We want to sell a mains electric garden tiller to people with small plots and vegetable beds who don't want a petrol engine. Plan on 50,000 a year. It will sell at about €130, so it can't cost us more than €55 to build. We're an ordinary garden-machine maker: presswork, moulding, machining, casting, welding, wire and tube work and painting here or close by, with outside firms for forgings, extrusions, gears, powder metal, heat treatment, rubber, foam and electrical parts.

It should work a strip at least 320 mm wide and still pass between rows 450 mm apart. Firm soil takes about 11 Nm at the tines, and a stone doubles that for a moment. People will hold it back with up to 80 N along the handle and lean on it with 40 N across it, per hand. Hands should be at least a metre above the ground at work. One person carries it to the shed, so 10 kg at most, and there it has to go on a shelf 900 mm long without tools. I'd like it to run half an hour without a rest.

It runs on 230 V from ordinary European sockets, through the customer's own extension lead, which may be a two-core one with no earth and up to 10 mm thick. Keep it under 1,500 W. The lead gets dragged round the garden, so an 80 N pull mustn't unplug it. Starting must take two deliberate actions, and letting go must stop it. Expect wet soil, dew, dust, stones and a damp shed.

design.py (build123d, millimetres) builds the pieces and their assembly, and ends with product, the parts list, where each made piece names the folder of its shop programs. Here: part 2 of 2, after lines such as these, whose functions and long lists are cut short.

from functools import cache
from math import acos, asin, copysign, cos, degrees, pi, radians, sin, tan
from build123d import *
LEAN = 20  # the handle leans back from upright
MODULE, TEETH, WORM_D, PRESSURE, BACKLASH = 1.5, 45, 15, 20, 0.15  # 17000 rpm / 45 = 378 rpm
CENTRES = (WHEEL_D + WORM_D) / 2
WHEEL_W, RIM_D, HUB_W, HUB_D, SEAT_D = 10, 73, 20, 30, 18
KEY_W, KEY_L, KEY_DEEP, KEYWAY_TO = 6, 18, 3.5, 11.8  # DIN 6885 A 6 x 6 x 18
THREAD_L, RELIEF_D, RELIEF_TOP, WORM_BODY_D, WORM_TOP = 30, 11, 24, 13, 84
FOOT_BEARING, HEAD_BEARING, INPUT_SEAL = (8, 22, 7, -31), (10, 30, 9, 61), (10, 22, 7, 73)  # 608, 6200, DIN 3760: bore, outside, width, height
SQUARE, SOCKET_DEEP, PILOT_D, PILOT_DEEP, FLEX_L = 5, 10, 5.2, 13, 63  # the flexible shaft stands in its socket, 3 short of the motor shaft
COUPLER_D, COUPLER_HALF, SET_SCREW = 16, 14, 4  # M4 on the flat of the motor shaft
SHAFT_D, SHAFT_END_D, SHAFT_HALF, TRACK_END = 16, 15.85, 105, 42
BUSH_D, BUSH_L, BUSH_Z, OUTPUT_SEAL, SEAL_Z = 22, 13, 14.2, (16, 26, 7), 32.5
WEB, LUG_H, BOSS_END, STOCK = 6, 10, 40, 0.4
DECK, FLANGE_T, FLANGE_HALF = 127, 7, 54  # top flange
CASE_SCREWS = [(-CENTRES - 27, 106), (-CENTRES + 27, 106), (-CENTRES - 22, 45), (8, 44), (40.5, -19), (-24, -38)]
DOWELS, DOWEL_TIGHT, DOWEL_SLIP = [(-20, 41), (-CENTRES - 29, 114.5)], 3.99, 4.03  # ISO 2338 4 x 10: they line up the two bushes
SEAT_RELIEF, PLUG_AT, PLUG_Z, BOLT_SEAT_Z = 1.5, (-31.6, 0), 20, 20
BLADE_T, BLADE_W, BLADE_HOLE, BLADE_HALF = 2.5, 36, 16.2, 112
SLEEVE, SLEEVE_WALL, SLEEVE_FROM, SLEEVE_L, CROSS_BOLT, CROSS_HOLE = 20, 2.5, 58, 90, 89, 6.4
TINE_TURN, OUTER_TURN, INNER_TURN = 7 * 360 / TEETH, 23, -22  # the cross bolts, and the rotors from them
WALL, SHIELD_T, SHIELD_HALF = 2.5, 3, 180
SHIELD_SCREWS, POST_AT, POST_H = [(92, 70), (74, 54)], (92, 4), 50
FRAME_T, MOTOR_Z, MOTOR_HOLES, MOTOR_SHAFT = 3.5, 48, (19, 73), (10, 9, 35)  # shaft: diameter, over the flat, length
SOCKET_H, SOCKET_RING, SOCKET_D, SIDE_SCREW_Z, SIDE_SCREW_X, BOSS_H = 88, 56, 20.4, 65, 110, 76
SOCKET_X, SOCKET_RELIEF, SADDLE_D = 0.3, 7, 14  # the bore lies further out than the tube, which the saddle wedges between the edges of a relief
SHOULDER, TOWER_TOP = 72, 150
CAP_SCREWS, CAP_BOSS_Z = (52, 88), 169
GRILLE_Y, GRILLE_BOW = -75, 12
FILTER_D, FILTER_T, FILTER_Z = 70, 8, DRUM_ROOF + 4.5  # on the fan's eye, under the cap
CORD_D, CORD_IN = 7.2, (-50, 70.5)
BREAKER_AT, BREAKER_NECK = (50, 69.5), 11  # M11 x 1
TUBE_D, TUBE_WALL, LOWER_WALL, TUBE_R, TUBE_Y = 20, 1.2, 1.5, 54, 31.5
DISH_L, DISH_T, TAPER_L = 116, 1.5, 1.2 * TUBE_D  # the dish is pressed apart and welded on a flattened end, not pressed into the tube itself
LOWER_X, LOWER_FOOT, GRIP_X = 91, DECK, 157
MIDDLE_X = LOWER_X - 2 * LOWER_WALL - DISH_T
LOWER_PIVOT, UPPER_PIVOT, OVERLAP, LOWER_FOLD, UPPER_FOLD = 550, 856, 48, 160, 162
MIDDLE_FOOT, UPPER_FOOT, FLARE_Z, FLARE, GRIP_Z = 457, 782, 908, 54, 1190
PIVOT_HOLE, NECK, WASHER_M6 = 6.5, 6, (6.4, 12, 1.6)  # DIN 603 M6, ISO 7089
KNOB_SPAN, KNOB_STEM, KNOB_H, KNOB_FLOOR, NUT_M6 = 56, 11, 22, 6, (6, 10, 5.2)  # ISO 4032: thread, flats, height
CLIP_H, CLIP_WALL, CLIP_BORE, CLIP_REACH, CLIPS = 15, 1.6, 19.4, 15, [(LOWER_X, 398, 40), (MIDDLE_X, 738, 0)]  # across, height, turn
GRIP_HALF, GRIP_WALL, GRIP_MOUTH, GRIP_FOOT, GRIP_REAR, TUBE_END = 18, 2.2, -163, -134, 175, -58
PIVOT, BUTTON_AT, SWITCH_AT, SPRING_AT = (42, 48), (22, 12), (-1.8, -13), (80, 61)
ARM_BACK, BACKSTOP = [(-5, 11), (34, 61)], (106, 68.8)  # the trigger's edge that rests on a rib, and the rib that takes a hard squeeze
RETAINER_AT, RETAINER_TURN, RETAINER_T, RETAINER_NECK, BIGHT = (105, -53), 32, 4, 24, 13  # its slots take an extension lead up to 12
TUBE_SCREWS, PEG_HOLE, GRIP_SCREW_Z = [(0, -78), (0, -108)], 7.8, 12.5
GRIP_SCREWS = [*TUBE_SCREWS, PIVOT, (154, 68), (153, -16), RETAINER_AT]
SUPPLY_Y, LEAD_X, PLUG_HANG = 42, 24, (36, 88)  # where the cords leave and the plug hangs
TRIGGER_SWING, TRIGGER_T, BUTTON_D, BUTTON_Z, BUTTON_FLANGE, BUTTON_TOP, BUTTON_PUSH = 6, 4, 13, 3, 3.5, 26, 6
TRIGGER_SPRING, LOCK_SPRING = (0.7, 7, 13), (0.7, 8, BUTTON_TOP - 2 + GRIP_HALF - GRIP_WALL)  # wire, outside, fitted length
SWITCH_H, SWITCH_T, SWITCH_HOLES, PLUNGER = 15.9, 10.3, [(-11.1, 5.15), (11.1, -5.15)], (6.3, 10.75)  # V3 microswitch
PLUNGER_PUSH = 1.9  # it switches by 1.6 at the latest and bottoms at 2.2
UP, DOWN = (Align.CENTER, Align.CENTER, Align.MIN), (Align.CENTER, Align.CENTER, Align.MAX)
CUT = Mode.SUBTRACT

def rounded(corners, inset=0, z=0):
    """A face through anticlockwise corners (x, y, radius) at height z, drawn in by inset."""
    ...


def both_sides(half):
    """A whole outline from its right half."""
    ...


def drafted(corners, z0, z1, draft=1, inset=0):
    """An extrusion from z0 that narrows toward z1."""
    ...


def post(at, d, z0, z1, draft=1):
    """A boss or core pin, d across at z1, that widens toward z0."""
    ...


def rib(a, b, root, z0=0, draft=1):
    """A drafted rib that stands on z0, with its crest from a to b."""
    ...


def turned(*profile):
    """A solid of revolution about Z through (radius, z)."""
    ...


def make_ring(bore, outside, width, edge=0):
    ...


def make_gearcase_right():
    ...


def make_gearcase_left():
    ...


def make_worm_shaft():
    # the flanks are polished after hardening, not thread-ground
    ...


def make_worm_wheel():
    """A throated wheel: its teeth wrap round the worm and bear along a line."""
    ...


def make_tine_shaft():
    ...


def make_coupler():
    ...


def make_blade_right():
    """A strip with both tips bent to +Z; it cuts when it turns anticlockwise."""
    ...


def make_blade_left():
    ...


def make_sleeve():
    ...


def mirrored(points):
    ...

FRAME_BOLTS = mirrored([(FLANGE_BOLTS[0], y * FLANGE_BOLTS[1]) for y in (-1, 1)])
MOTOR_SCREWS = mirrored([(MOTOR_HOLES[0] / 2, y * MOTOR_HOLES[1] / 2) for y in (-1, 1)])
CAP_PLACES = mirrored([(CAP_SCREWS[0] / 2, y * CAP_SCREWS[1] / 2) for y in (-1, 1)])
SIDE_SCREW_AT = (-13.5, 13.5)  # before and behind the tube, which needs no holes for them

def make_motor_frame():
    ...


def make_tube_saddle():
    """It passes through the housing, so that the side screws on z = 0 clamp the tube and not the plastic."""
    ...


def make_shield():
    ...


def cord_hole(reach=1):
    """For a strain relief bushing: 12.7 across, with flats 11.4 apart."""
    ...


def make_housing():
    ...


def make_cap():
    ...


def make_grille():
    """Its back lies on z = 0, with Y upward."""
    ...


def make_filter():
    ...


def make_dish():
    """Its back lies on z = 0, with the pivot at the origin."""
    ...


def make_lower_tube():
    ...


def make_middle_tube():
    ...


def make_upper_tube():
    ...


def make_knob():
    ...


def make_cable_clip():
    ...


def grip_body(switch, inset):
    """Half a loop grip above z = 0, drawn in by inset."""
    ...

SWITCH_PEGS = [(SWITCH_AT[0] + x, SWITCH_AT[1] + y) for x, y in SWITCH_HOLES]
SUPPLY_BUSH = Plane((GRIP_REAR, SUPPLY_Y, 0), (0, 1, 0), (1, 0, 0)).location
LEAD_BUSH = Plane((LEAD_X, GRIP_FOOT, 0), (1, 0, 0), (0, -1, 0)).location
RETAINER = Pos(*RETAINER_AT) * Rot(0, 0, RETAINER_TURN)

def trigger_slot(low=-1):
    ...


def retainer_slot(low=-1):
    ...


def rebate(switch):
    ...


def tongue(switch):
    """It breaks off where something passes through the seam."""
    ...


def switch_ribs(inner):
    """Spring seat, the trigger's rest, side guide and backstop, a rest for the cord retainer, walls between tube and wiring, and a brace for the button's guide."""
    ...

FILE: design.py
@cache
def grip_shell(switch, inner):
    """A shell above z = 0. The screws go in through the inner shells."""
    floor, spring = GRIP_HALF - GRIP_WALL, SPRING_AT[1] + TRIGGER_SPRING[2]
    with BuildPart() as room:
        add(grip_body(switch, GRIP_WALL))
        for y in (TUBE_END - 8, GRIP_FOOT + 14):  # cradles for the tube
            add(rib((-20, y, 0), (14, y, 0), 1.9, GRIP_HALF, 0.6), mode=CUT)
        for at in GRIP_SCREWS:
            add([post(at, 7.2, GRIP_HALF, 0, 0.6), post(at, 11 if inner else 9, GRIP_HALF, 10.3)], mode=CUT)
        if switch:
            add(switch_ribs(inner), mode=CUT)
            for at in SWITCH_PEGS:
                add(post(at, 4.4, GRIP_HALF, SWITCH_T / 2, 0.6), mode=CUT)
            add(post(BUTTON_AT, BUTTON_D + 4, GRIP_HALF, BUTTON_Z, 0.6) if inner else post(BUTTON_AT, BUTTON_D, GRIP_HALF, BUTTON_PUSH + BUTTON_FLANGE - BUTTON_Z, 0.6), mode=CUT)
    with BuildPart() as shell:
        add(grip_body(switch, 0))
        add(room.part, mode=CUT)
        add(Plane.XZ * post((0, 0), TUBE_D + 0.2, -TUBE_END - 1, -GRIP_MOUTH + 1, 0) - [post(at, 7.2, GRIP_HALF, 0, 0.6) for at in TUBE_SCREWS], mode=CUT)  # the bosses go through the tube
        for at in GRIP_SCREWS:
            add([post(at, 7.2, GRIP_HALF + 1, GRIP_SCREW_Z), post(at, 3.7, 0, GRIP_SCREW_Z, 0.6)] if inner else post(at, 2.6, 0, floor - 1, 0.6), mode=CUT)
        if switch:
            add([SUPPLY_BUSH * cord_hole(), LEAD_BUSH * cord_hole()], mode=CUT)
            add([trigger_slot(), retainer_slot()], mode=CUT)
            with Locations(Location((SPRING_AT[0], spring, 0), (90, 0, 0))):
                Cylinder(TRIGGER_SPRING[1] / 2 + 0.5, 4, align=UP, mode=CUT)
            if inner:
                add(post(BUTTON_AT, BUTTON_D + 0.4, 0, GRIP_HALF + 1, 0.6), mode=CUT)
            else:
                add(post(BUTTON_AT, LOCK_SPRING[1] + 0.8, 0, floor, 0.6), mode=CUT)
                add([post(at, 2.8, SWITCH_T / 2 + 0.1, -3, 0.6) for at in SWITCH_PEGS])
        add(rebate(switch), mode=CUT) if inner else add(tongue(switch))
    return shell.part


def make_switch_grip_inner():
    return grip_shell(True, True)


def make_switch_grip_outer():
    return grip_shell(True, False).mirror(Plane.XY)


def make_plain_grip_inner():
    return grip_shell(False, True).mirror(Plane.XY)


def make_plain_grip_outer():
    return grip_shell(False, False)


def make_trigger():
    x, y = SPRING_AT
    at_rest = lambda dx, dy: tuple((Vector(SWITCH_AT) + (dx, dy) - PIVOT).rotate(Axis.Z, -TRIGGER_SWING) + PIVOT)[:2]
    heel, toe = SWITCH_H / 2, PLUNGER[1] - PLUNGER_PUSH  # the heel lands on the switch's case, so the toe's push is the same in every grip
    foot = [(*at_rest(0.3, heel), 0.5), (*at_rest(3.4, heel), 0), (*at_rest(3.4, toe), 0), (*at_rest(10.8, toe), 0.5)]
    web = [*foot, (4, 10.6, 3), (33, 39.6, 4), (60, 37.5, 4), (112, 42.8, 2), (112, y, 3), (x + 1.8, y, 0), (x + 1.8, y + 4, 1), (x - 1.8, y + 4, 1), (x - 1.8, y, 0), (*ARM_BACK[1], 10), (*ARM_BACK[0], 3)]
    blade = [(60, 36.8, 1), (110.5, 41.9, 1), (110.2, 44.4, 1), (59.7, 39.3, 1)]
    with BuildPart() as trigger:
        add([drafted(web, 0, TRIGGER_T / 2, 0), drafted(blade, 0, 6.5), post(PIVOT, 12, 0, 10)])
        add(post(PIVOT, 7.6, 10, 0, 0.6), mode=CUT)
        mirror(about=Plane.XY)
    return trigger.part


def make_cord_retainer():
    """A bight of the extension lead goes through the window and over the horn, which then takes its pull."""
    neck, horn, top, bar = RETAINER_NECK / 2, 6, -13.5, 9
    half, lintel, foot = horn + BIGHT, top - bar, top - 2 * bar - 2.4 * BIGHT
    with BuildPart() as retainer:
        with BuildSketch():
            add(rounded(both_sides([(half + bar, foot, 14), (half + bar, top, 10), (neck, top, 0.5), (neck, 6.5, 4)])))
            add(rounded(both_sides([(horn, lintel - BIGHT, 5), (horn, foot + bar, 6), (half, foot + bar, 6), (half, lintel, 6)])), mode=CUT)
        extrude(amount=RETAINER_T / 2, both=True)
        fillet([edge for face in retainer.faces().filter_by(Axis.Z) for edge in face.inner_wires()[0].edges()], 1.5)
        Cylinder(3.75, RETAINER_T, mode=CUT)
    return retainer.part


def make_lock_button():
    r, top = BUTTON_D / 2, BUTTON_TOP - BUTTON_Z
    with BuildPart() as button:
        add(turned((r - 1.7, -BUTTON_FLANGE), (11.5, -BUTTON_FLANGE), (11.5, 0), (r, 0), (r - 0.25, top), (0, top), (0, top - 2), (r - 2, top - 2)))
        fillet(button.edges().group_by(Axis.Z)[-1], 0.8)
    return button.part


def make_spring(wire, outside, length):
    return make_ring(outside - 2 * wire, outside, length)


# ---------------------------------------------------------------- bought parts

def make_screw(d, length, head, high, drive="cross", point=0.6):
    with BuildPart() as screw:
        add(turned((0, -length), (0.4 if point > 1 else d / 2 - point, -length), (d / 2, point - length), (d / 2, 0), (0, 0)))
        with BuildSketch():
            RegularPolygon(head / 2, 6, major_radius=False) if drive == "hexagon" else Circle(head / 2)
        extrude(amount=high)
        if drive != "hexagon":
            fillet(screw.edges().group_by(Axis.Z)[-1], high * (0.55 if drive == "cross" else 0.1))
            with BuildSketch(Plane.XY.offset(high)):
                [Rectangle(0.9 * d, 0.22 * d, rotation=a) for a in (0, 90)] if drive == "cross" else RegularPolygon((d - 1) / 2, 6, major_radius=False)
            extrude(amount=-0.55 * high, mode=CUT)
    return screw.part


def make_nut(d, flats, high, collar=0):
    with BuildPart() as nut:
        with BuildSketch():
            RegularPolygon(flats / 2, 6, major_radius=False)
        extrude(amount=high)
        if collar:
            add(post((0, 0), 0.8 * flats, high, collar, 20))
        Cylinder(d / 2, 3 * flats, mode=CUT)
    return nut.part


def make_carriage_bolt():
    """DIN 603 M6 x 45."""
    with BuildPart() as bolt:
        with Locations((0, 0, 3.5 - 10.9)):
            Sphere(10.9)
        split(bisect_by=Plane.XY)
        Box(NECK, NECK, 4, align=DOWN)
        add(turned((0, 0), (0, -45), (2.4, -45), (3, -44.4), (3, -27), (2.675, -27), (2.675, 0)))
    return bolt.part


def make_seal(bore, outside, width):
    """The air side lies on z = 0."""
    r, h = bore / 2, (outside - bore) / 2
    ring = [(0.93, 0), (1, 0.1), (1, 0.9), (0.93, 1), (0.76, 1), (0.72, 0.28), (0.35, 0.28), (0.42, 0.8), (0.3, 0.95), (0, 0.72), (0.24, 0.28), (0.25, 0)]
    with BuildPart() as seal:
        add(turned(*[(r + a * h, b * width) for a, b in ring]))
    return seal.part


def make_bush():
    with BuildPart() as bush:
        add(turned((SHAFT_D / 2, 3), (14, 3), (14, 0), (BUSH_D / 2, 0), (BUSH_D / 2, -BUSH_L), (SHAFT_D / 2, -BUSH_L)))
    return bush.part


def make_set_screw():
    """ISO 4026 M4 x 4."""
    with BuildPart() as screw:
        add(turned((0, 0), (0, -4), (1.25, -4), (2, -3.25), (2, 0)))
        with BuildSketch():
            RegularPolygon(1, 6, major_radius=False)
        extrude(amount=-1.5, mode=CUT)
    return screw.part


def make_key():
    with BuildPart() as key:
        with BuildSketch():
            SlotOverall(KEY_L, KEY_W)
        extrude(amount=KEY_W)
    return key.part


def make_dowel():
    with BuildPart() as dowel:
        Cylinder(2, 10, align=UP)
        chamfer(dowel.edges().filter_by(GeomType.CIRCLE), 0.4)
    return dowel.part


def make_grease_plug():
    """DIN 908 M8 x 1."""
    with BuildPart() as plug:
        add(turned((0, -8), (3.3, -8), (4, -7.3), (4, -1.5), (3.2, -1.5), (3.2, 0), (6, 0), (6, 2.5), (5.5, 3), (0, 3)))
        with BuildSketch(Plane.XY.offset(3)):
            RegularPolygon(2, 6, major_radius=False)
        extrude(amount=-4, mode=CUT)
    return plug.part


def make_flexible_shaft():
    with BuildPart() as shaft:
        with BuildSketch():
            RectangleRounded(SQUARE, SQUARE, 0.9)
        extrude(amount=FLEX_L)
        chamfer(shaft.edges().group_by(Axis.Z)[-1], 0.8)
        add(post((0, 0), 6.35, SOCKET_DEEP + 1, FLEX_L - COUPLER_HALF - 1, 0))
    return shaft.part


def make_motor_bridges():
    """Universal motor 95 x 25: the mounting face lies on z = 0, the shaft points to +Z. These moulded bridges and a sleeve on the shaft are its second insulation."""
    with BuildPart() as bridges:
        with Locations((0, 0, -2.5), (0, 0, -93.5)):
            Box(82, 28, 5)
        for z, length in ((0, 28), (-53, 43)):
            with Locations((-36.5, 0, z), (36.5, 0, z)):
                Box(9, 28, length, align=DOWN)
        with Locations((0, 0, -4), (0, 0, -98)):
            Cylinder(14.25, 8)
        with Locations((0, 0, -93.5)):
            Box(16, 85.5, 5)
        with Locations((0, -31.5, -84), (0, 31.5, -84)):
            Box(11, 27, 14)  # brush holders
        with GridLocations(*MOTOR_HOLES[::-1], 2, 2):
            Cylinder(2.5, 20, mode=CUT)
        Cylinder(5.1, 300, mode=CUT)
    return bridges.part


def make_motor_coils():
    with BuildPart() as coils:
        with BuildSketch(Plane.XY.offset(-72)):
            Circle(40)
            Circle(28, mode=CUT)
            Rectangle(95, 30, mode=CUT)
        extrude(amount=63)
        with Locations((0, 0, -40.5)):
            Box(38, 95, 25, mode=CUT)
    return coils.part


def make_motor_stator():
    with BuildPart() as stator:
        with BuildSketch(Plane.XY.offset(-28)):
            Circle(47.5)
            Rectangle(82, 95, mode=Mode.INTERSECT)
            Circle(26, mode=CUT)
        extrude(amount=-25)
        add(make_motor_coils(), mode=CUT)
    return stator.part


def make_motor_rotor():
    d, flat, length = MOTOR_SHAFT
    with BuildPart() as rotor:
        add(turned((0, length), (d / 2, length), (d / 2, -15.5), (22, -15.5), (22, -28), (25.5, -28), (25.5, -53), (22, -53), (22, -65.5), (d / 2, -65.5), (d / 2, -74), (16, -74), (16, -90),
                   (d / 2, -90), (d / 2, -103.5), (40, -103.5), (40, -105), (10, -105), (10, -114.5), (d / 2, -114.5), (d / 2, -116), (0, -116)))
        with Locations((flat, 0, length - 7)):
            Box(d, d, 14, mode=CUT)
        with Locations((0, 0, -109)):
            with PolarLocations(23, 9):
                Box(33, 1.5, 10)  # the fan's vanes face the eye in the housing's drum, and blow down past its disc
    return rotor.part


def make_thermal_cut_out():
    with BuildPart() as cut_out:
        Box(19, 8, 4, align=UP)
        with Locations((9.5, -2, 2), (9.5, 2, 2)):
            Box(8, 1.5, 0.6)  # tags
    return cut_out.part


def make_capacitor():
    with BuildPart() as capacitor:
        Box(18, 8.5, 14.5, align=UP)
        with Locations((-7.5, 0, 14.5), (7.5, 0, 14.5)):
            Cylinder(0.4, 5, align=UP)
    return capacitor.part


def make_overload_breaker():
    """Its shoulder lies on z = 0, under the panel."""
    with BuildPart() as breaker:
        Box(29, 14, 32, align=DOWN)
        Cylinder(BREAKER_NECK / 2, 9, align=UP)
        Cylinder(3.2, 14, align=UP)  # reset button
        with Locations((-8, 0, -32), (8, 0, -32)):
            Box(0.8, 6.3, 9, align=DOWN)  # tabs
    return breaker.part


def make_breaker_boot():
    with BuildPart() as boot:
        add(make_nut(BREAKER_NECK, 14, 7))
        add(turned((BREAKER_NECK / 2, 7), (6.8, 7), (5, 14), (0, 14), (0, 13), (4.2, 13)))
    return boot.part


def make_switch_body():
    with BuildPart() as body:
        with BuildSketch():
            RectangleRounded(27.8, SWITCH_H, 1)
            with Locations(*SWITCH_HOLES):
                Circle(1.55, mode=CUT)
        extrude(amount=SWITCH_T)
        with Locations(Location((PLUNGER[0], SWITCH_H / 2, SWITCH_T / 2), (90, 0, 0))):
            Cylinder(1.7, 12, mode=CUT)
        with Locations((-9, -11.45, SWITCH_T / 2)):
            Box(0.5, 9, 4.8)  # common
        with Locations(*[(17.4, y, SWITCH_T / 2) for y in (4.5, -1.5)]):
            Box(9, 0.5, 4.8)  # normally closed, normally open
    return body.part


def make_switch_plunger():
    with BuildPart() as plunger:
        with Locations(Location((*PLUNGER, SWITCH_T / 2), (90, 0, 0))):
            Cylinder(1.6, 6, align=UP)
        fillet(plunger.edges().group_by(Axis.Y)[-1], 1)
    return plunger.part


def make_cord_bushing():
    with BuildPart() as bushing:
        add(turned((3.57, 6.6), (7.05, 6.6), (7.85, 5.8), (7.85, 0), (6.25, 0), (6.25, -2.5), (6.85, -2.5), (5.45, -9.9), (3.57, -9.9)))
        with Locations((0, -8.6, 0), (0, 8.6, 0)):
            Box(16, 6, 10, align=DOWN, mode=CUT)
        Box(16, 13.8, 30, mode=Mode.INTERSECT)
    return bushing.part


def make_mains_plug():
    """CEE 7/17 with its short lead: its face lies on z = 0."""
    with BuildPart() as plug:
        add(turned((0, 0), (18.4, 0), (18.4, 17.5), (19.75, 17.5), (19.75, 21.5), (10, 38), (6.3, 38), (4.5, 62), (0, 62)))
        with Locations((0, -13, 0), (0, 13, 0)):
            Box(7.5, 12, 17.5, align=UP, mode=CUT)  # room for a socket's earth contacts
        with Locations((-9.5, 0), (9.5, 0)):
            Cylinder(2.4, 19, align=DOWN)
        with BuildLine(Plane.XZ):
            FilletPolyline((0, 60), (0, PLUG_HANG[1]), (-PLUG_HANG[0] - 10, PLUG_HANG[1]), radius=24)
        with BuildSketch(Plane.XY.offset(60)):
            Circle(CORD_D / 2)
        sweep()
    return plug.part


if __name__ == "__main__":
    right_blade, left_blade = make_blade_right(), make_blade_left()
    leaning = Rot(-LEAN, 0, 0)
    outer_tines = leaning * Plane.YZ.location * Rot(0, 0, TINE_TURN + OUTER_TURN) * right_blade
    machine = Pos(0, 0, -outer_tines.bounding_box().min.Z) * leaning
    case = machine * Plane.YZ.location
    tines = case * Rot(0, 0, TINE_TURN)
    worm = machine * Pos(0, -CENTRES, 0)
    body = worm * Pos(0, 0, DECK)
    motor = body * Pos(0, 0, MOTOR_Z) * Rot(180, 0, 0) * Rot(0, 0, 90)
    handle = worm * Pos(0, TUBE_Y, 0)
    grip, plain_grip = [handle * Pos(x, 0, GRIP_Z) * Plane.YZ.location for x in (-GRIP_X, GRIP_X)]
    switch = grip * Pos(*SWITCH_AT, -SWITCH_T / 2)
    front = body * Pos(0, GRILLE_Y, 0) * Plane.XZ.location
    flip, sides = Rot(180, 0, 0), (Rot(180, 0, 0), Rot(0, 0, 0))
    outward = lambda x, z: Plane((x, 0, z), (0, 0, 1), (x, 0, 0)).location
    pivots = [(side * x, z, wall) for x, z, wall in ((LOWER_X, LOWER_PIVOT, LOWER_WALL), (MIDDLE_X, UPPER_PIVOT, TUBE_WALL)) for side in (-1, 1)]

    knobs = [handle * outward(x, z) * Pos(0, 0, TUBE_D / 2 + WASHER_M6[2]) for x, z, _ in pivots]
    side_screws = [handle * outward(side * SIDE_SCREW_X, DECK + SIDE_SCREW_Z) for side in (-1, 1)]
    cross_bolts = [tines * Pos(0, 0, z) * Rot(0, 90, 0) for z in (-CROSS_BOLT, CROSS_BOLT)]
    clips = [handle * Pos(-x, 0, z) * Rot(0, 0, turn) for x, z, turn in CLIPS]

    plug = grip * Pos(GRIP_REAR, SUPPLY_Y) * Rot(-78, 0, 0) * Pos(PLUG_HANG[0], 0, -PLUG_HANG[1])
    cut_out, capacitor, breaker = motor * Pos(0, 34, -9) * Rot(0, 0, 180), body * Pos(0, 45.25, MOTOR_Z + 6), body * Pos(*BREAKER_AT, SHOULDER - WALL)
    coupler = motor * Pos(0, 0, MOTOR_SHAFT[2]) * flip
    sleeve_to = SLEEVE_FROM + SLEEVE_L
    sleeve, lower_tube, dish, knob, clip, bush, bushing = make_sleeve(), make_lower_tube(), make_dish(), make_knob(), make_cable_clip(), make_bush(), make_cord_bushing()
    washer, output_seal, carriage_bolt, dowel, saddle = make_ring(16, 22, 1), make_seal(*OUTPUT_SEAL), make_carriage_bolt(), make_dowel(), make_tube_saddle()
    case_screw, flange_bolt = make_screw(5, 20, 8.5, 5, "socket"), make_screw(6, 16, 10, 6, "socket")
    short_screw, side_screw = make_screw(5, 12, 9.5, 3.7), make_screw(4, 25, 8, 3.1)
    housing_screw, grip_screw = make_screw(4.2, 16, 8, 3.5, point=3.4), make_screw(3.5, 25, 6.6, 2.9, point=2.8)
    tine_bolt, tine_nut, knob_nut, knob_washer = make_screw(6, 35, 10, 4, "hexagon"), make_nut(*NUT_M6, 7), make_nut(*NUT_M6), make_ring(*WASHER_M6)
    assembly = Compound(children=[
        case * make_gearcase_left(),  # Gearcase left-1
        case * make_gearcase_right(),  # Gearcase right-1
        *[case * Pos(*at, -5) * dowel for at in DOWELS],  # Dowel
        *[case * Pos(*at, LUG_H) * case_screw for at in CASE_SCREWS],  # Case screw
        case * Pos(*PLUG_AT, PLUG_Z) * make_ring(8.1, 12, 1),  # Plug ring-1
        case * Pos(*PLUG_AT, PLUG_Z + 1) * make_grease_plug(),  # Grease plug-1
        *[case * side * Pos(0, 0, BUSH_Z) * flip * bush for side in sides],  # Bush
        *[case * side * Pos(0, 0, SEAL_Z + OUTPUT_SEAL[2]) * flip * output_seal for side in sides],  # Output seal
        worm * Rot(0, 0, 90) * make_worm_shaft(),  # Worm shaft-1
        worm * Pos(0, 0, FOOT_BEARING[3]) * make_ring(8, 12.5, 7, 0.3),  # Foot bearing inner-1
        worm * Pos(0, 0, FOOT_BEARING[3]) * make_ring(13.1, 22, 7, 0.3),  # Foot bearing outer-1
        worm * Pos(0, 0, HEAD_BEARING[3]) * make_ring(10, 16.4, 9, 0.3),  # Head bearing inner-1
        worm * Pos(0, 0, HEAD_BEARING[3]) * make_ring(17, 30, 9, 0.3),  # Head bearing outer-1
        worm * Pos(0, 0, INPUT_SEAL[3] + INPUT_SEAL[2]) * flip * make_seal(*INPUT_SEAL[:3]),  # Input seal-1
        worm * Pos(0, 0, WORM_TOP - SOCKET_DEEP) * make_flexible_shaft(),  # Flexible shaft-1
        coupler * make_coupler(),  # Coupler-1
        coupler * Pos(COUPLER_D / 2, 0, COUPLER_HALF / 2) * Rot(0, 90, 0) * make_set_screw(),  # Set screw-1
        tines * make_tine_shaft(),  # Tine shaft-1
        tines * Pos(SEAT_D / 2 - KEY_DEEP, 0, 0) * Rot(0, 90, 0) * make_key(),  # Key-1
        tines * make_worm_wheel(),  # Worm wheel-1
        *[tines * side * Pos(0, 0, HUB_W / 2) * washer for side in sides],  # Thrust washer
        *[tines * side * Pos(0, 0, SLEEVE_FROM) * sleeve for side in sides],  # Sleeve
        *[tines * Pos(0, 0, z) * Rot(0, 0, turn) * right_blade for z, turn in ((-sleeve_to - BLADE_T, OUTER_TURN - 90), (-SLEEVE_FROM + BLADE_T, INNER_TURN + 90), (SLEEVE_FROM - BLADE_T, INNER_TURN), (sleeve_to + BLADE_T, OUTER_TURN))],  # Blade right
        *[tines * Pos(0, 0, z) * Rot(0, 0, turn) * left_blade for z, turn in ((-sleeve_to - BLADE_T, OUTER_TURN), (-SLEEVE_FROM + BLADE_T, INNER_TURN), (SLEEVE_FROM - BLADE_T, INNER_TURN + 90), (sleeve_to + BLADE_T, OUTER_TURN - 90))],  # Blade left
        *[at * flip * Pos(0, 0, SLEEVE / 2) * tine_bolt for at in cross_bolts],  # Tine bolt
        *[at * Pos(0, 0, SLEEVE / 2) * tine_nut for at in cross_bolts],  # Tine nut
        body * make_motor_frame(),  # Motor frame-1
        *[body * Pos(*at, -FLANGE_T + 0.5) * flip * flange_bolt for at in FRAME_BOLTS],  # Flange bolt
        motor * make_motor_bridges(),  # Motor bridges-1
        motor * make_motor_stator(),  # Motor stator-1
        motor * make_motor_coils(),  # Motor coils-1
        motor * make_motor_rotor(),  # Motor rotor-1
        *[body * Pos(*at, MOTOR_Z - 4) * flip * short_screw for at in MOTOR_SCREWS],  # Motor screw
        cut_out * make_thermal_cut_out(),  # Thermal cut-out-1
        capacitor * make_capacitor(),  # Capacitor-1
        breaker * make_overload_breaker(),  # Overload breaker-1
        breaker * Pos(0, 0, WALL) * make_breaker_boot(),  # Breaker boot-1
        body * make_shield(),  # Shield-1
        *[body * Pos(*at, -SHIELD_T) * flip * short_screw for at in mirrored(SHIELD_SCREWS)],  # Shield screw
        front * make_grille(),  # Grille-1
        body * Pos(0, 0, FILTER_Z) * make_filter(),  # Filter-1
        body * make_housing(),  # Housing-1
        *[body * Pos(*at, POST_H - WALL) * flip * housing_screw for at in mirrored([POST_AT])],  # Housing screw
        body * make_cap(),  # Cap-1
        *[body * Pos(*at, CAP_BOSS_Z + WALL) * housing_screw for at in CAP_PLACES],  # Cap screw
        *[handle * Rot(0, 0, turn) * Pos(LOWER_X, 0, LOWER_FOOT) * lower_tube for turn in (180, 0)],  # Lower tube
        *[at * flip * saddle for at in side_screws],  # Tube saddle
        *[at * Pos(0, y, 0) * side_screw for at in side_screws for y in SIDE_SCREW_AT],  # Side screw
        handle * Pos(0, 0, MIDDLE_FOOT) * make_middle_tube(),  # Middle tube-1
        handle * Pos(0, 0, UPPER_FOOT) * make_upper_tube(),  # Upper tube-1
        *[handle * outward(x, z) * Pos(0, 0, TUBE_D / 2 - 2 * wall) * flip * dish for x, z, wall in pivots],  # Dish
        *[handle * outward(x, z) * Pos(0, 0, -TUBE_D / 2 - 2 * wall - DISH_T) * flip * carriage_bolt for x, z, wall in pivots],  # Carriage bolt
        *[at * flip * knob_washer for at in knobs],  # Knob washer
        *[at * knob for at in knobs],  # Knob
        *[at * Pos(0, 0, KNOB_FLOOR) * knob_nut for at in knobs],  # Knob nut
        *[at * clip for at in clips],  # Cable clip
        grip * make_switch_grip_outer(),  # Switch grip outer-1
        grip * make_switch_grip_inner(),  # Switch grip inner-1
        plain_grip * make_plain_grip_outer(),  # Plain grip outer-1
        plain_grip * make_plain_grip_inner(),  # Plain grip inner-1
        *[place * Pos(*at, 0) * side * Pos(0, 0, GRIP_SCREW_Z) * grip_screw for place, side in zip((grip, plain_grip), sides[::-1]) for at in GRIP_SCREWS],  # Grip screw
        grip * make_trigger(),  # Trigger-1
        grip * Pos(*SPRING_AT, 0) * Rot(-90, 0, 0) * make_spring(*TRIGGER_SPRING),  # Trigger spring-1
        grip * Pos(*BUTTON_AT, BUTTON_Z) * make_lock_button(),  # Lock button-1
        grip * Pos(*BUTTON_AT, GRIP_WALL - GRIP_HALF) * make_spring(*LOCK_SPRING),  # Lock spring-1
        switch * make_switch_body(),  # Switch body-1
        switch * make_switch_plunger(),  # Switch plunger-1
        grip * RETAINER * make_cord_retainer(),  # Cord retainer-1
        *[at * bushing for at in (grip * SUPPLY_BUSH, grip * LEAD_BUSH, body * Pos(*CORD_IN, SHOULDER))],  # Cord bushing
        plug * make_mains_plug(),  # Mains plug-1
    ])

    def at(place, *point):
        return list((place * Pos(*point)).position) if point else list(place.position)

    def way(place, *direction):
        return list((place * Pos(*direction)).position - place.position)

    def copies(name, *numbers):
        return [f"{name}-{n}" for n in numbers or (1,)]

    def put(names, direction, travel):
        return {"put": [names] if isinstance(names, str) else names, "from": direction, "travel": travel}

    def group(name, first, *steps):
        return {"group": name, "steps": [{"put": [first]}, *steps]}

    def made(name, material, finish, **more):
        return {name: {"folder": name.lower().replace(" ", "_"), "material": material, "finish": finish, **more}}

    def unit(name, material, finish, grams, **more):
        return {"bought": name, "material": material, "finish": finish, "grams": grams, **more}

    def thread(male, d, pitch, start, end):
        return {"male": male, "d": d, "pitch": pitch, "from": start, "to": end}

    def cable(d, finish, *points):
        """Through (body, place, x, y, z), each point heading from the one before it to the one after."""
        spots = [Vector(at(*point[1:])) for point in points]
        heading = [(spots[min(k + 1, len(spots) - 1)] - spot).normalized() + (spot - spots[max(k - 1, 0)]).normalized() if 0 < k < len(spots) - 1 else
                   spots[max(k, 1)] - spots[max(k, 1) - 1] for k, spot in enumerate(spots)]
        return {"d": d, "finish": finish, "through": [[point[0], list(spot), list(to.normalized())] for point, spot, to in zip(points, spots, heading)]}

    right, left, up, down, rear, ahead = [way(machine, *v) for v in ((1, 0, 0), (-1, 0, 0), (0, 0, 1), (0, 0, -1), (0, 1, 0), (0, -1, 0))]
    radial, inward = way(tines, 1, 0, 0), way(tines, -1, 0, 0)
    black, paint, motor_name = "#2b2b2d plastic", "#18181a paint", "double-insulated (class II) universal motor 230 V, 1200 W, 17000 rpm, 95 x 25 stator, sleeved shaft 10, thermoset bridges with brass inserts"
    foot_bearing, head_bearing = "ball bearing 608-2RZ C3, 8 x 22 x 7", "ball bearing 6200-2RZ C3, 10 x 30 x 9"  # seals without contact, for 24000 rpm at idle
    switch_name, loosened = "snap-action microswitch V3, plunger, 16 A 250 V, tabs 4.8", -7 * 360
    motor_parts = ["Motor bridges-1", "Motor stator-1", "Motor coils-1", "Motor rotor-1"]
    grip_parts = ["Switch grip outer-1", "Switch grip inner-1", "Plain grip outer-1", "Plain grip inner-1", *copies("Grip screw", *range(1, 13))]
    welds = [("Sleeve-1", "Blade right-1", "Blade left-1"), ("Sleeve-1", "Blade left-2", "Blade right-2"), ("Sleeve-2", "Blade right-3", "Blade left-3"), ("Sleeve-2", "Blade left-4", "Blade right-4")]
    in_grip = lambda *points: [("upper", grip, *point) for point in points]
    in_body = lambda *points: [("frame", body, *point) for point in points]
    round_loop = [(GRIP_REAR - 10, SUPPLY_Y, 1.5), (162, 30, 1.5), (166, 0, 1.5), (160, -23, 1.5), (143, -29, 3.5), (100.5, -46, 3.5), (72, -72, 3.5), (48, -89, 1.5)]  # the cores pass to each side of the retainer
    legs = [*[(f"Lower tube-{n}", side * LOWER_X, DECK + SIDE_SCREW_Z + SADDLE_D, LOWER_PIVOT, (0, LOWER_FOOT)) for n, side in ((1, -1), (2, 1))],  # copy, across, root, pivot, its place in the piece
            *[("Middle tube-1", side * MIDDLE_X, MIDDLE_FOOT + TUBE_R, UPPER_PIVOT, (side * MIDDLE_X, MIDDLE_FOOT)) for side in (-1, 1)]]
    nested = LOWER_PIVOT - MIDDLE_FOOT - TUBE_R  # below its pivot, a tube lies in the dish until its bend begins
    lift = dish.bounding_box().max.Z - DISH_T + 0.05  # with its knob loose, a leg springs out so far to let the next tube turn
    spread = {n: round(degrees((lift + 0.7 * (n < 3)) / (pivot - nested - root)), 2) for n, (_, _, root, pivot, _) in enumerate(legs, 1)}  # the lower legs also give way to the middle ones
    knobs_loose = lambda *numbers: {f"knob {n}": loosened for n in numbers}
    legs_out = lambda *numbers: {f"leg {n}": spread[n] for n in numbers}

    product = {
        "name": "Electric garden tiller", "yearly": 50000, "stands": False,
        "digs": [*copies("Blade right", 1, 2, 3, 4), *copies("Blade left", 1, 2, 3, 4)],
        "pieces": {
            **made("Gearcase left", "aluminium A380", "aluminium"), **made("Gearcase right", "aluminium A380", "aluminium"), **made("Tube saddle", "aluminium A380", "aluminium"),
            **made("Worm shaft", "case-hardening steel 16MnCr5", "polished steel"), **made("Worm wheel", "phosphor bronze", "bronze"),
            **made("Tine shaft", "steel C45", "blackened steel"), **made("Coupler", "sintered steel", "grey steel"), **made("Motor frame", "aluminium A380", "aluminium"),
            **made("Sleeve", "mild steel S235", paint), **made("Blade right", "steel C45", "#333335 paint"), **made("Blade left", "steel C45", "#333335 paint"),
            **made("Shield", "PP", black), **made("Housing", "PP", "#ff7a22 plastic"), **made("Cap", "PP", black), **made("Grille", "PP", black), **made("Filter", "foam", "black foam"),
            **made("Lower tube", "structural steel S355", paint), **made("Middle tube", "structural steel S355", paint), **made("Upper tube", "structural steel S355", paint),
            **made("Dish", "structural steel S355", paint), **made("Knob", "PA6-GF30", black), **made("Cable clip", "PA6", black, flexible=True),
            **made("Switch grip outer", "PP", black), **made("Switch grip inner", "PP", black), **made("Plain grip outer", "PP", black), **made("Plain grip inner", "PP", black),
            **made("Trigger", "PA6-GF30", black), **made("Cord retainer", "PA6-GF30", black), **made("Lock button", "PA6", "#ff4a14 plastic"),
            **made("Trigger spring", "stainless steel 304", "stainless steel"), **made("Lock spring", "stainless steel 304", "stainless steel"),
            # case, flange, motor, set, shield and side screws come with a thread-locking patch
            "Case screw": {"bought": "ISO4762 M5x20"}, "Flange bolt": {"bought": "ISO4762 M6x16"}, "Motor screw": {"bought": "ISO7045 M5x12"}, "Shield screw": {"bought": "ISO7045 M5x12"},
            "Side screw": {"bought": "ISO7045 M4x25"}, "Housing screw": {"bought": "TAPPING 4.2x16"}, "Cap screw": {"bought": "TAPPING 4.2x16"}, "Grip screw": {"bought": "TAPPING 3.5x25"},
            "Tine bolt": {"bought": "ISO4017 M6x35"}, "Tine nut": {"bought": "ISO7040 M6"}, "Dowel": {"bought": "ISO2338 4x10"}, "Knob nut": {"bought": "ISO4032 M6"},
            "Knob washer": {"bought": "ISO7089 M6"}, "Set screw": {"bought": "ISO4026 M4x4"},
            "Foot bearing inner": unit(foot_bearing, "steel", "steel", 4), "Foot bearing outer": unit(foot_bearing, "steel", "steel", 8),
            "Head bearing inner": unit(head_bearing, "steel", "steel", 10), "Head bearing outer": unit(head_bearing, "steel", "steel", 22),
            "Carriage bolt": unit("carriage bolt M6 x 45, DIN 603, class 4.6, zinc plated", "zinc steel", "zinc steel", 11.3, threads=[thread(True, 6, 1, [0, 0, -45], [0, 0, -27])]),
            "Grease plug": unit("screw plug DIN908 M8x1, steel, hexagon socket 4", "mild steel S235", "zinc steel", 5.1, threads=[thread(True, 8, 1, [0, 0, -1.5], [0, 0, -8])]),
            "Plug ring": unit("flat sealing ring DIN 7603 8 x 12 x 1, copper, for M8", "copper", "copper", 0.5),
            "Bush": unit("flanged sintered bush 16 x 22 x 16, flange 28 x 3", "sintered bronze SINT-A50, oil-soaked", "bronze", 23.6),
            "Output seal": unit("rotary shaft seal 16 x 26 x 7, type AS, nbr", "rubber", "black rubber", 5),
            "Input seal": unit("rotary shaft seal 10 x 22 x 7, type A, fkm", "rubber", "brown rubber", 4.6),
            "Thrust washer": unit("shim ring 16 x 22 x 1, steel, DIN 988", "steel", "steel", 1.4),
            "Key": unit("parallel key DIN6885 A 6 x 6 x 18, steel C45", "steel C45", "bright steel", 4.7),
            "Flexible shaft": unit("flexible drive shaft 6.35 x 63, wound wire, 5 mm square ends", "spring steel", "grey steel", 12),
            "Motor bridges": unit(motor_name, "bakelite", "black plastic", 160, threads=[thread(False, 5, 0.8, [y, x, 0], [y, x, -10]) for x, y in MOTOR_SCREWS]),
            "Motor stator": unit(motor_name, "silicon steel", "grey steel", 578), "Motor coils": unit(motor_name, "copper", "copper", 244), "Motor rotor": unit(motor_name, "steel", "steel", 700),
            "Thermal cut-out": unit("bimetal thermal cut-out for windings, 130 C, opens when hot, 250 V 10 A, sleeved", "pet", "white plastic", 2),
            "Capacitor": unit("interference capacitor 0.22 uF, class X2, 275 V AC, with bleeder", "pbt", "yellow plastic", 3),
            "Overload breaker": unit("thermal overload circuit breaker (resettable fuse), 6 A 250 V, push to reset, neck M11 x 1", "pbt", "black plastic", 15, threads=[thread(True, BREAKER_NECK, 1, [0, 0, 0], [0, 0, 9])]),
            "Breaker boot": unit("splash-proof cap with nut M11 x 1, for a push-to-reset breaker", "pvc", "black plastic", 2, threads=[thread(False, BREAKER_NECK, 1, [0, 0, 0], [0, 0, 7])]),
            "Switch body": unit(switch_name, "pbt", "black plastic", 6.1), "Switch plunger": unit(switch_name, "pbt", "red plastic", 0.1),
            "Cord bushing": unit("strain relief bushing, hole 12.7 x 11.4, round cord 7.2", "pa6", "black plastic", 1.6),
            "Mains plug": unit("European mains plug CEE 7/17 (class II), 10 A 250 V, moulded on a short lead H05RN-F 2 x 1 mm2", "pvc", "black plastic", 45)},
        "bodies": {
            "frame": ["Gearcase left-1"],
            "rotor": ["Motor rotor-1", "Coupler-1", "Set screw-1", "Flexible shaft-1", "Worm shaft-1", "Foot bearing inner-1", "Head bearing inner-1"],
            "tines": ["Tine shaft-1", "Key-1", "Worm wheel-1", *sorted({name for weld in welds for name in weld}), *[name for piece in ("Thrust washer", "Tine bolt", "Tine nut") for name in copies(piece, 1, 2)]],
            "middle": ["Middle tube-1", *copies("Dish", 3, 4), "Cable clip-2", *copies("Carriage bolt", 1, 2), *copies("Knob washer", 3, 4)],
            "upper": ["Upper tube-1", *copies("Carriage bolt", 3, 4), *grip_parts, "Switch body-1", "Cord retainer-1", "Trigger spring-1", "Lock spring-1", *copies("Cord bushing", 1, 2), "Mains plug-1"],
            **{f"knob {n}": [f"Knob-{n}", f"Knob nut-{n}"] for n in (1, 2, 3, 4)},
            "trigger": ["Trigger-1"], "button": ["Lock button-1"], "plunger": ["Switch plunger-1"]},
        "joins": [
            *[[f"{piece}-{n}", half, "press"] for piece in ("Bush", "Output seal") for n, half in ((1, "Gearcase left-1"), (2, "Gearcase right-1"))],  # sold oversize for H7 and H8, drawn at the nominal size
            *[[name, "Gearcase left-1", "press"] for name in copies("Dowel", 1, 2)], ["Foot bearing inner-1", "Worm shaft-1", "press"], ["Head bearing inner-1", "Worm shaft-1", "press"],
            *[[a, b, "weld"] for hub, first, second in welds for a, b in ((hub, first), (first, second))],  # MIG fillets
            *[[f"Dish-{n}", leg[0], "weld"] for n, leg in enumerate(legs, 1)],  # MIG: a bead across its foot onto the taper, and a stitch at the top of each lip
            *[[f"Knob-{n}", f"Knob nut-{n}", "overmould"] for n in (1, 2, 3, 4)],
            *[[f"Tube saddle-{n}", f"Lower tube-{n}", "press"] for n in (1, 2)],  # the side screws clamp it on the tube
            ["Cable clip-1", "Lower tube-1", "snap"], ["Cable clip-2", "Middle tube-1", "snap"], ["Cord bushing-3", "Housing-1", "snap"],
            ["Cord bushing-1", "Mains plug-1", "press"],  # the bushing's hinged halves close on the cord and kink it
            ["Capacitor-1", "Motor bridges-1", "glue"], ["Thermal cut-out-1", "Motor coils-1", "glue"]],  # a dab of silicone; the winding's varnish

        "limbs": [  # a leg bows along its whole length, cammed out by the tube that turns on the lips of its dish
            {"name": f"leg {n}", "of": name, "box": [[own_x - 20, -20, root - foot], [own_x + 20, 20, pivot + OVERLAP + 1 - foot]], "at": at(handle, x + copysign(TUBE_D / 2, x), 0, root),
             "axis": rear if x > 0 else ahead, "range": [0, spread[n]], "after": knobs_loose(n) if n < 3 else {**knobs_loose(n, n - 2), **legs_out(n - 2)},
             "with": [f"Dish-{n}", f"Knob washer-{n}"] + [f"Cable clip-{(n + 1) // 2}"] * (x < 0)}
            for n, (name, x, root, pivot, (own_x, foot)) in enumerate(legs, 1)],
        "joints": [
            {"name": "motor", "type": "hinge", "on": "frame", "moves": "rotor", "at": at(worm), "axis": up},
            {"name": "tines", "type": "hinge", "on": "frame", "moves": "tines", "at": at(case), "axis": right},
            {"name": "lower fold", "type": "hinge", "on": "frame", "moves": "middle", "at": at(handle, 0, 0, LOWER_PIVOT), "axis": right, "range": [-LOWER_FOLD, LOWER_FOLD], "lifted": True,
             "after": {**knobs_loose(1, 2), **legs_out(1, 2)}, "holds_by": ["Dish-2", "Middle tube-1"]},
            {"name": "upper fold", "type": "hinge", "on": "middle", "moves": "upper", "at": at(handle, 0, 0, UPPER_PIVOT), "axis": right, "range": [-UPPER_FOLD, UPPER_FOLD],
             "after": {**knobs_loose(1, 2, 3, 4), **legs_out(1, 2, 3, 4)}, "holds_by": ["Dish-4", "Upper tube-1"]},
            *[{"name": f"knob {n}", "type": "screw", "on": "middle" if n < 3 else "upper", "moves": f"knob {n}", "at": at(place), "axis": way(place, 0, 0, -1), "pitch": 1, "range": [-16 * 360, 0], "comes_out": True}
              for n, place in enumerate(knobs, 1)],
            {"name": "button", "type": "slide", "on": "upper", "moves": "button", "at": at(grip, *BUTTON_AT, 0), "axis": left, "range": [0, BUTTON_PUSH]},
            {"name": "trigger", "type": "hinge", "on": "upper", "moves": "trigger", "at": at(grip, *PIVOT, 0), "axis": right, "range": [0, TRIGGER_SWING], "after": {"button": BUTTON_PUSH}},
            {"name": "plunger", "type": "slide", "on": "upper", "moves": "plunger", "at": at(switch, *PLUNGER, SWITCH_T / 2), "axis": down, "range": [0, 2.2]}],
        "stops": [{"joint": "button", "at": 0, "between": ["Lock button-1", "Switch grip inner-1"]}, {"joint": "button", "at": BUTTON_PUSH, "between": ["Lock button-1", "Switch grip outer-1"]},
                  {"joint": "trigger", "at": 0, "between": ["Trigger-1", "Switch grip outer-1"]},
                  {"joint": "trigger", "at": TRIGGER_SWING, "between": ["Trigger-1", "Switch body-1"]}],  # above 20 N on the switch, the arm gives and the backstop takes the rest
        "couples": [{"follows": "tines", "drive": "motor", "ratio": 1 / TEETH, "between": ["Worm wheel-1", "Worm shaft-1"]}],
        "followers": [{"joint": "plunger", "between": ["Switch plunger-1", "Trigger-1"], "toward": -1}],
        "springs": [{"copy": "Trigger spring-1", "from": ["trigger", at(grip, *SPRING_AT, 0)], "to": ["upper", at(grip, SPRING_AT[0], SPRING_AT[1] + TRIGGER_SPRING[2], 0)]},
                    {"copy": "Lock spring-1", "from": ["upper", at(grip, *BUTTON_AT, GRIP_WALL - GRIP_HALF)], "to": ["button", at(grip, *BUTTON_AT, BUTTON_TOP - 2)]}],
        "cables": [  # loose cores are sleeved; they end in insulated receptacles and crimp splices
            cable(2.4, "brown plastic", *in_grip(*round_loop, (34, -80, 1.5), (31, -26, 0), (SWITCH_AT[0] + 21, SWITCH_AT[1] - 1.5, 0))),  # live to the normally open tab
            cable(2.4, "brown plastic", *in_grip((SWITCH_AT[0] - 9, SWITCH_AT[1] - 15.5, 0), (-6, -41, 0), (17, -44, 0), (21, -60, 0), (21, -85, 0), (LEAD_X, GRIP_FOOT + 9, 0))),  # common to the motor lead
            cable(2.4, "blue plastic", *in_grip(*[(x, y, -z) for x, y, z in round_loop], (31, -104, -1.5), (LEAD_X, GRIP_FOOT + 9, -1.5))),  # neutral
            cable(CORD_D, "black rubber", *in_grip((LEAD_X, GRIP_FOOT + 9, 0), (LEAD_X, GRIP_FOOT - 12, 0)),  # motor lead
                  *[("upper", handle, *point) for point in ((-152, 34, 1014), (-118, 29, 940), (-113, -43, 885))], ("middle", handle, -104, -47, 833),  # slack for the upper fold bows round the knob
                  ("middle", clips[1], -CLIP_REACH, 0, CLIP_H + 12), ("middle", clips[1], -CLIP_REACH, 0, -4), ("middle", handle, -96, -14, 680), ("middle", handle, -88, -17, 625),
                  ("frame", handle, -93, -26, 530), ("frame", clips[0], -CLIP_REACH, 0, CLIP_H + 12), ("frame", clips[0], -CLIP_REACH, 0, -4),
                  *[("frame", handle, *point) for point in ((-107, 4, 356), (-106, 43, 335), (-79, 88, 316), (-58, 90, 289), (-48, 54, 249))],  # slack for the lower fold lies behind the housing
                  *in_body((*CORD_IN, SHOULDER + 16), (*CORD_IN, SHOULDER - 9))),
            cable(2.4, "brown plastic", *in_body((*CORD_IN, SHOULDER - 9), (-42, 70, 36), (0, 70, 22), (34, 69.5, 21)), ("frame", breaker, -8, 0, -40)),  # switched live to the breaker
            cable(2.4, "brown plastic", ("frame", breaker, 8, 0, -40), *in_body((56, 62, 22), (40, 56, 34), (18, 54, 64)), ("frame", capacitor, 7.5, 0, 19)),  # breaker to the capacitor, which lies across the motor
            cable(2.4, "brown plastic", ("frame", capacitor, 7.5, 0, 19), *in_body((0, 54, 68), (-24, 50, 60), (-36, 30, 56)), ("frame", cut_out, 13, -2, 2)),  # and on to the cut-out
            cable(2.4, "brown plastic", ("frame", cut_out, 13, 2, 2), ("frame", cut_out, 17, 5, 2), ("frame", motor, -18, 28, -9)),  # cut-out to the first field coil
            cable(2.4, "blue plastic", *in_body((*CORD_IN, SHOULDER - 9), (-40, 64, 55), (-20, 54, 68)), ("frame", capacitor, -7.5, 0, 19)),  # neutral to the capacitor
            cable(2.4, "blue plastic", ("frame", capacitor, -7.5, 0, 19), *in_body((0, 57, 72), (24, 50, 62), (30, 34, 55)), ("frame", motor, -18, -28, -9))],  # and on to the second coil
        "order": [
            {"put": ["Gearcase left-1"]}, put("Bush-1", right, 30), put("Output seal-1", left, 15), put(copies("Dowel", 1, 2), right, 15),
            group("gears", "Tine shaft-1", put("Key-1", radial, 10), put("Worm wheel-1", right, 120), put("Thrust washer-1", left, 100), put("Thrust washer-2", right, 100),
                  group("worm", "Worm shaft-1", put(["Foot bearing inner-1", "Foot bearing outer-1"], down, 12), put(["Head bearing inner-1", "Head bearing outer-1"], up, 30), put("Input seal-1", up, 15)),
                  put("@worm", ahead, 20)),
            put("@gears", right, 130),
            group("right half", "Gearcase right-1", put("Bush-2", left, 30), put("Output seal-2", right, 15)), put("@right half", right, 110),
            put(copies("Case screw", *range(1, 7)), right, 25), put("Plug ring-1", right, 10), put("Grease plug-1", right, 15),  # sealant and 30 g of grease go in first, a third of the free room
            put("Flexible shaft-1", up, 60),
            {"group": "motor", "steps": [{"put": motor_parts}, put("Coupler-1", down, 20), put("Set screw-1", way(coupler, 1, 0, 0), 10), put("Thermal cut-out-1", down, 10), put("Capacitor-1", rear, 15)]},
            group("power head", "Motor frame-1", put("@motor", up, 95), put(copies("Motor screw", 1, 2, 3, 4), down, 55), put("Shield-1", down, 60), put(copies("Shield screw", 1, 2, 3, 4), down, 15)),
            put("@power head", up, 40), put(copies("Flange bolt", 1, 2, 3, 4), down, 20), put("Grille-1", up, 35),
            group("hood", "Housing-1", put("Overload breaker-1", down, 90), put("Breaker boot-1", up, 15)),
            put("@hood", up, 175), put(copies("Housing screw", 1, 2), down, 70), put("Cord bushing-3", up, 12), put("Filter-1", up, 15), put("Cap-1", up, 40), put(copies("Cap screw", 1, 2, 3, 4), up, 40),
            *[step for n, out, back in ((1, left, right), (2, right, left)) for step in (
                group(f"leg {n}", f"Lower tube-{n}", put(f"Dish-{n}", back, 20)), put(f"@leg {n}", up, 110), put(f"Tube saddle-{n}", out, 15), put(copies("Side screw", 2 * n - 1, 2 * n), out, 45))],
            *[step for n, side, (first, second) in ((1, left, welds[1::-1]), (2, right, welds[2:])) for step in (
                group(f"tine set {n}", f"Sleeve-{n}", *[put(name, right if n == 1 else left, 40) for name in first[1:]], *[put(name, side, 40) for name in second[1:]]),
                put(f"@tine set {n}", side, 60), put(f"Tine bolt-{n}", inward, 45), put(f"Tine nut-{n}", radial, 22))],
            group("middle", "Middle tube-1", put("Dish-3", right, 20), put("Dish-4", left, 20)), put("@middle", up, 160),
            group("top", "Upper tube-1", put("Switch grip outer-1", left, 30), put(["Switch body-1", "Switch plunger-1"], right, 25), put("Trigger-1", right, 30), put("Trigger spring-1", right, 20),
                  put("Lock spring-1", right, 45), put("Lock button-1", right, 30), group("supply lead", "Mains plug-1", put("Cord bushing-1", ahead, 20)), put("@supply lead", right, 20),
                  put(["Cord bushing-2", "Cord retainer-1"], right, 20), put("Switch grip inner-1", right, 35), put(copies("Grip screw", *range(1, 7)), right, 35),
                  put("Plain grip outer-1", right, 30), put("Plain grip inner-1", left, 30), put(copies("Grip screw", *range(7, 13)), left, 35)),
            put("@top", up, 140),
            *[step for n, (out, back) in enumerate(((left, right), (right, left)) * 2, 1) for step in (
                put(f"Carriage bolt-{n}", back, 50), put(f"Knob washer-{n}", out, 25), group(f"knob {n}", f"Knob nut-{n}", put(f"Knob-{n}", out, 20)), put(f"@knob {n}", out, 25))],
            *[put(f"Cable clip-{n}", way(place, 0, -1, 0), 25) for n, place in enumerate(clips, 1)]],
        "show": [{"move": {"button": BUTTON_PUSH}, "seconds": 0.3}, {"move": {"trigger": TRIGGER_SWING}, "seconds": 0.3}, {"move": {"motor": 2 * 360 * TEETH}, "seconds": 2.6, "steady": True},
                 {"move": {"trigger": 0}, "seconds": 0.2}, {"move": {"button": 0}, "seconds": 0.1}, {"move": knobs_loose(1, 2, 3, 4), "seconds": 0.8},
                 {"move": legs_out(1, 2, 3, 4), "seconds": 0.1}, {"move": {"lower fold": 150, "upper fold": -155}, "seconds": 2}],
        "spec": {"volts": 230, "watts": 1200, "size": [365, None, None],
                 "loads": [{"joint": "tines", "newton_metres": 25},  # a stone: twice the rated torque
                           {"on": "Cord retainer-1", "newtons": 100, "way": way(grip * RETAINER, 0, -1, 0)},  # dragging the extension lead
                           *[{"on": name, "newtons": newtons, "way": to} for name in ("Switch grip outer-1", "Plain grip outer-1") for newtons, to in ((100, up), (50, rear))]],  # holding it back, bearing down
                 "work": [{"drive": "trigger", "by": "finger", "out": "plunger", "travel": PLUNGER_PUSH, "newtons": 2}], "grams": 8260}}
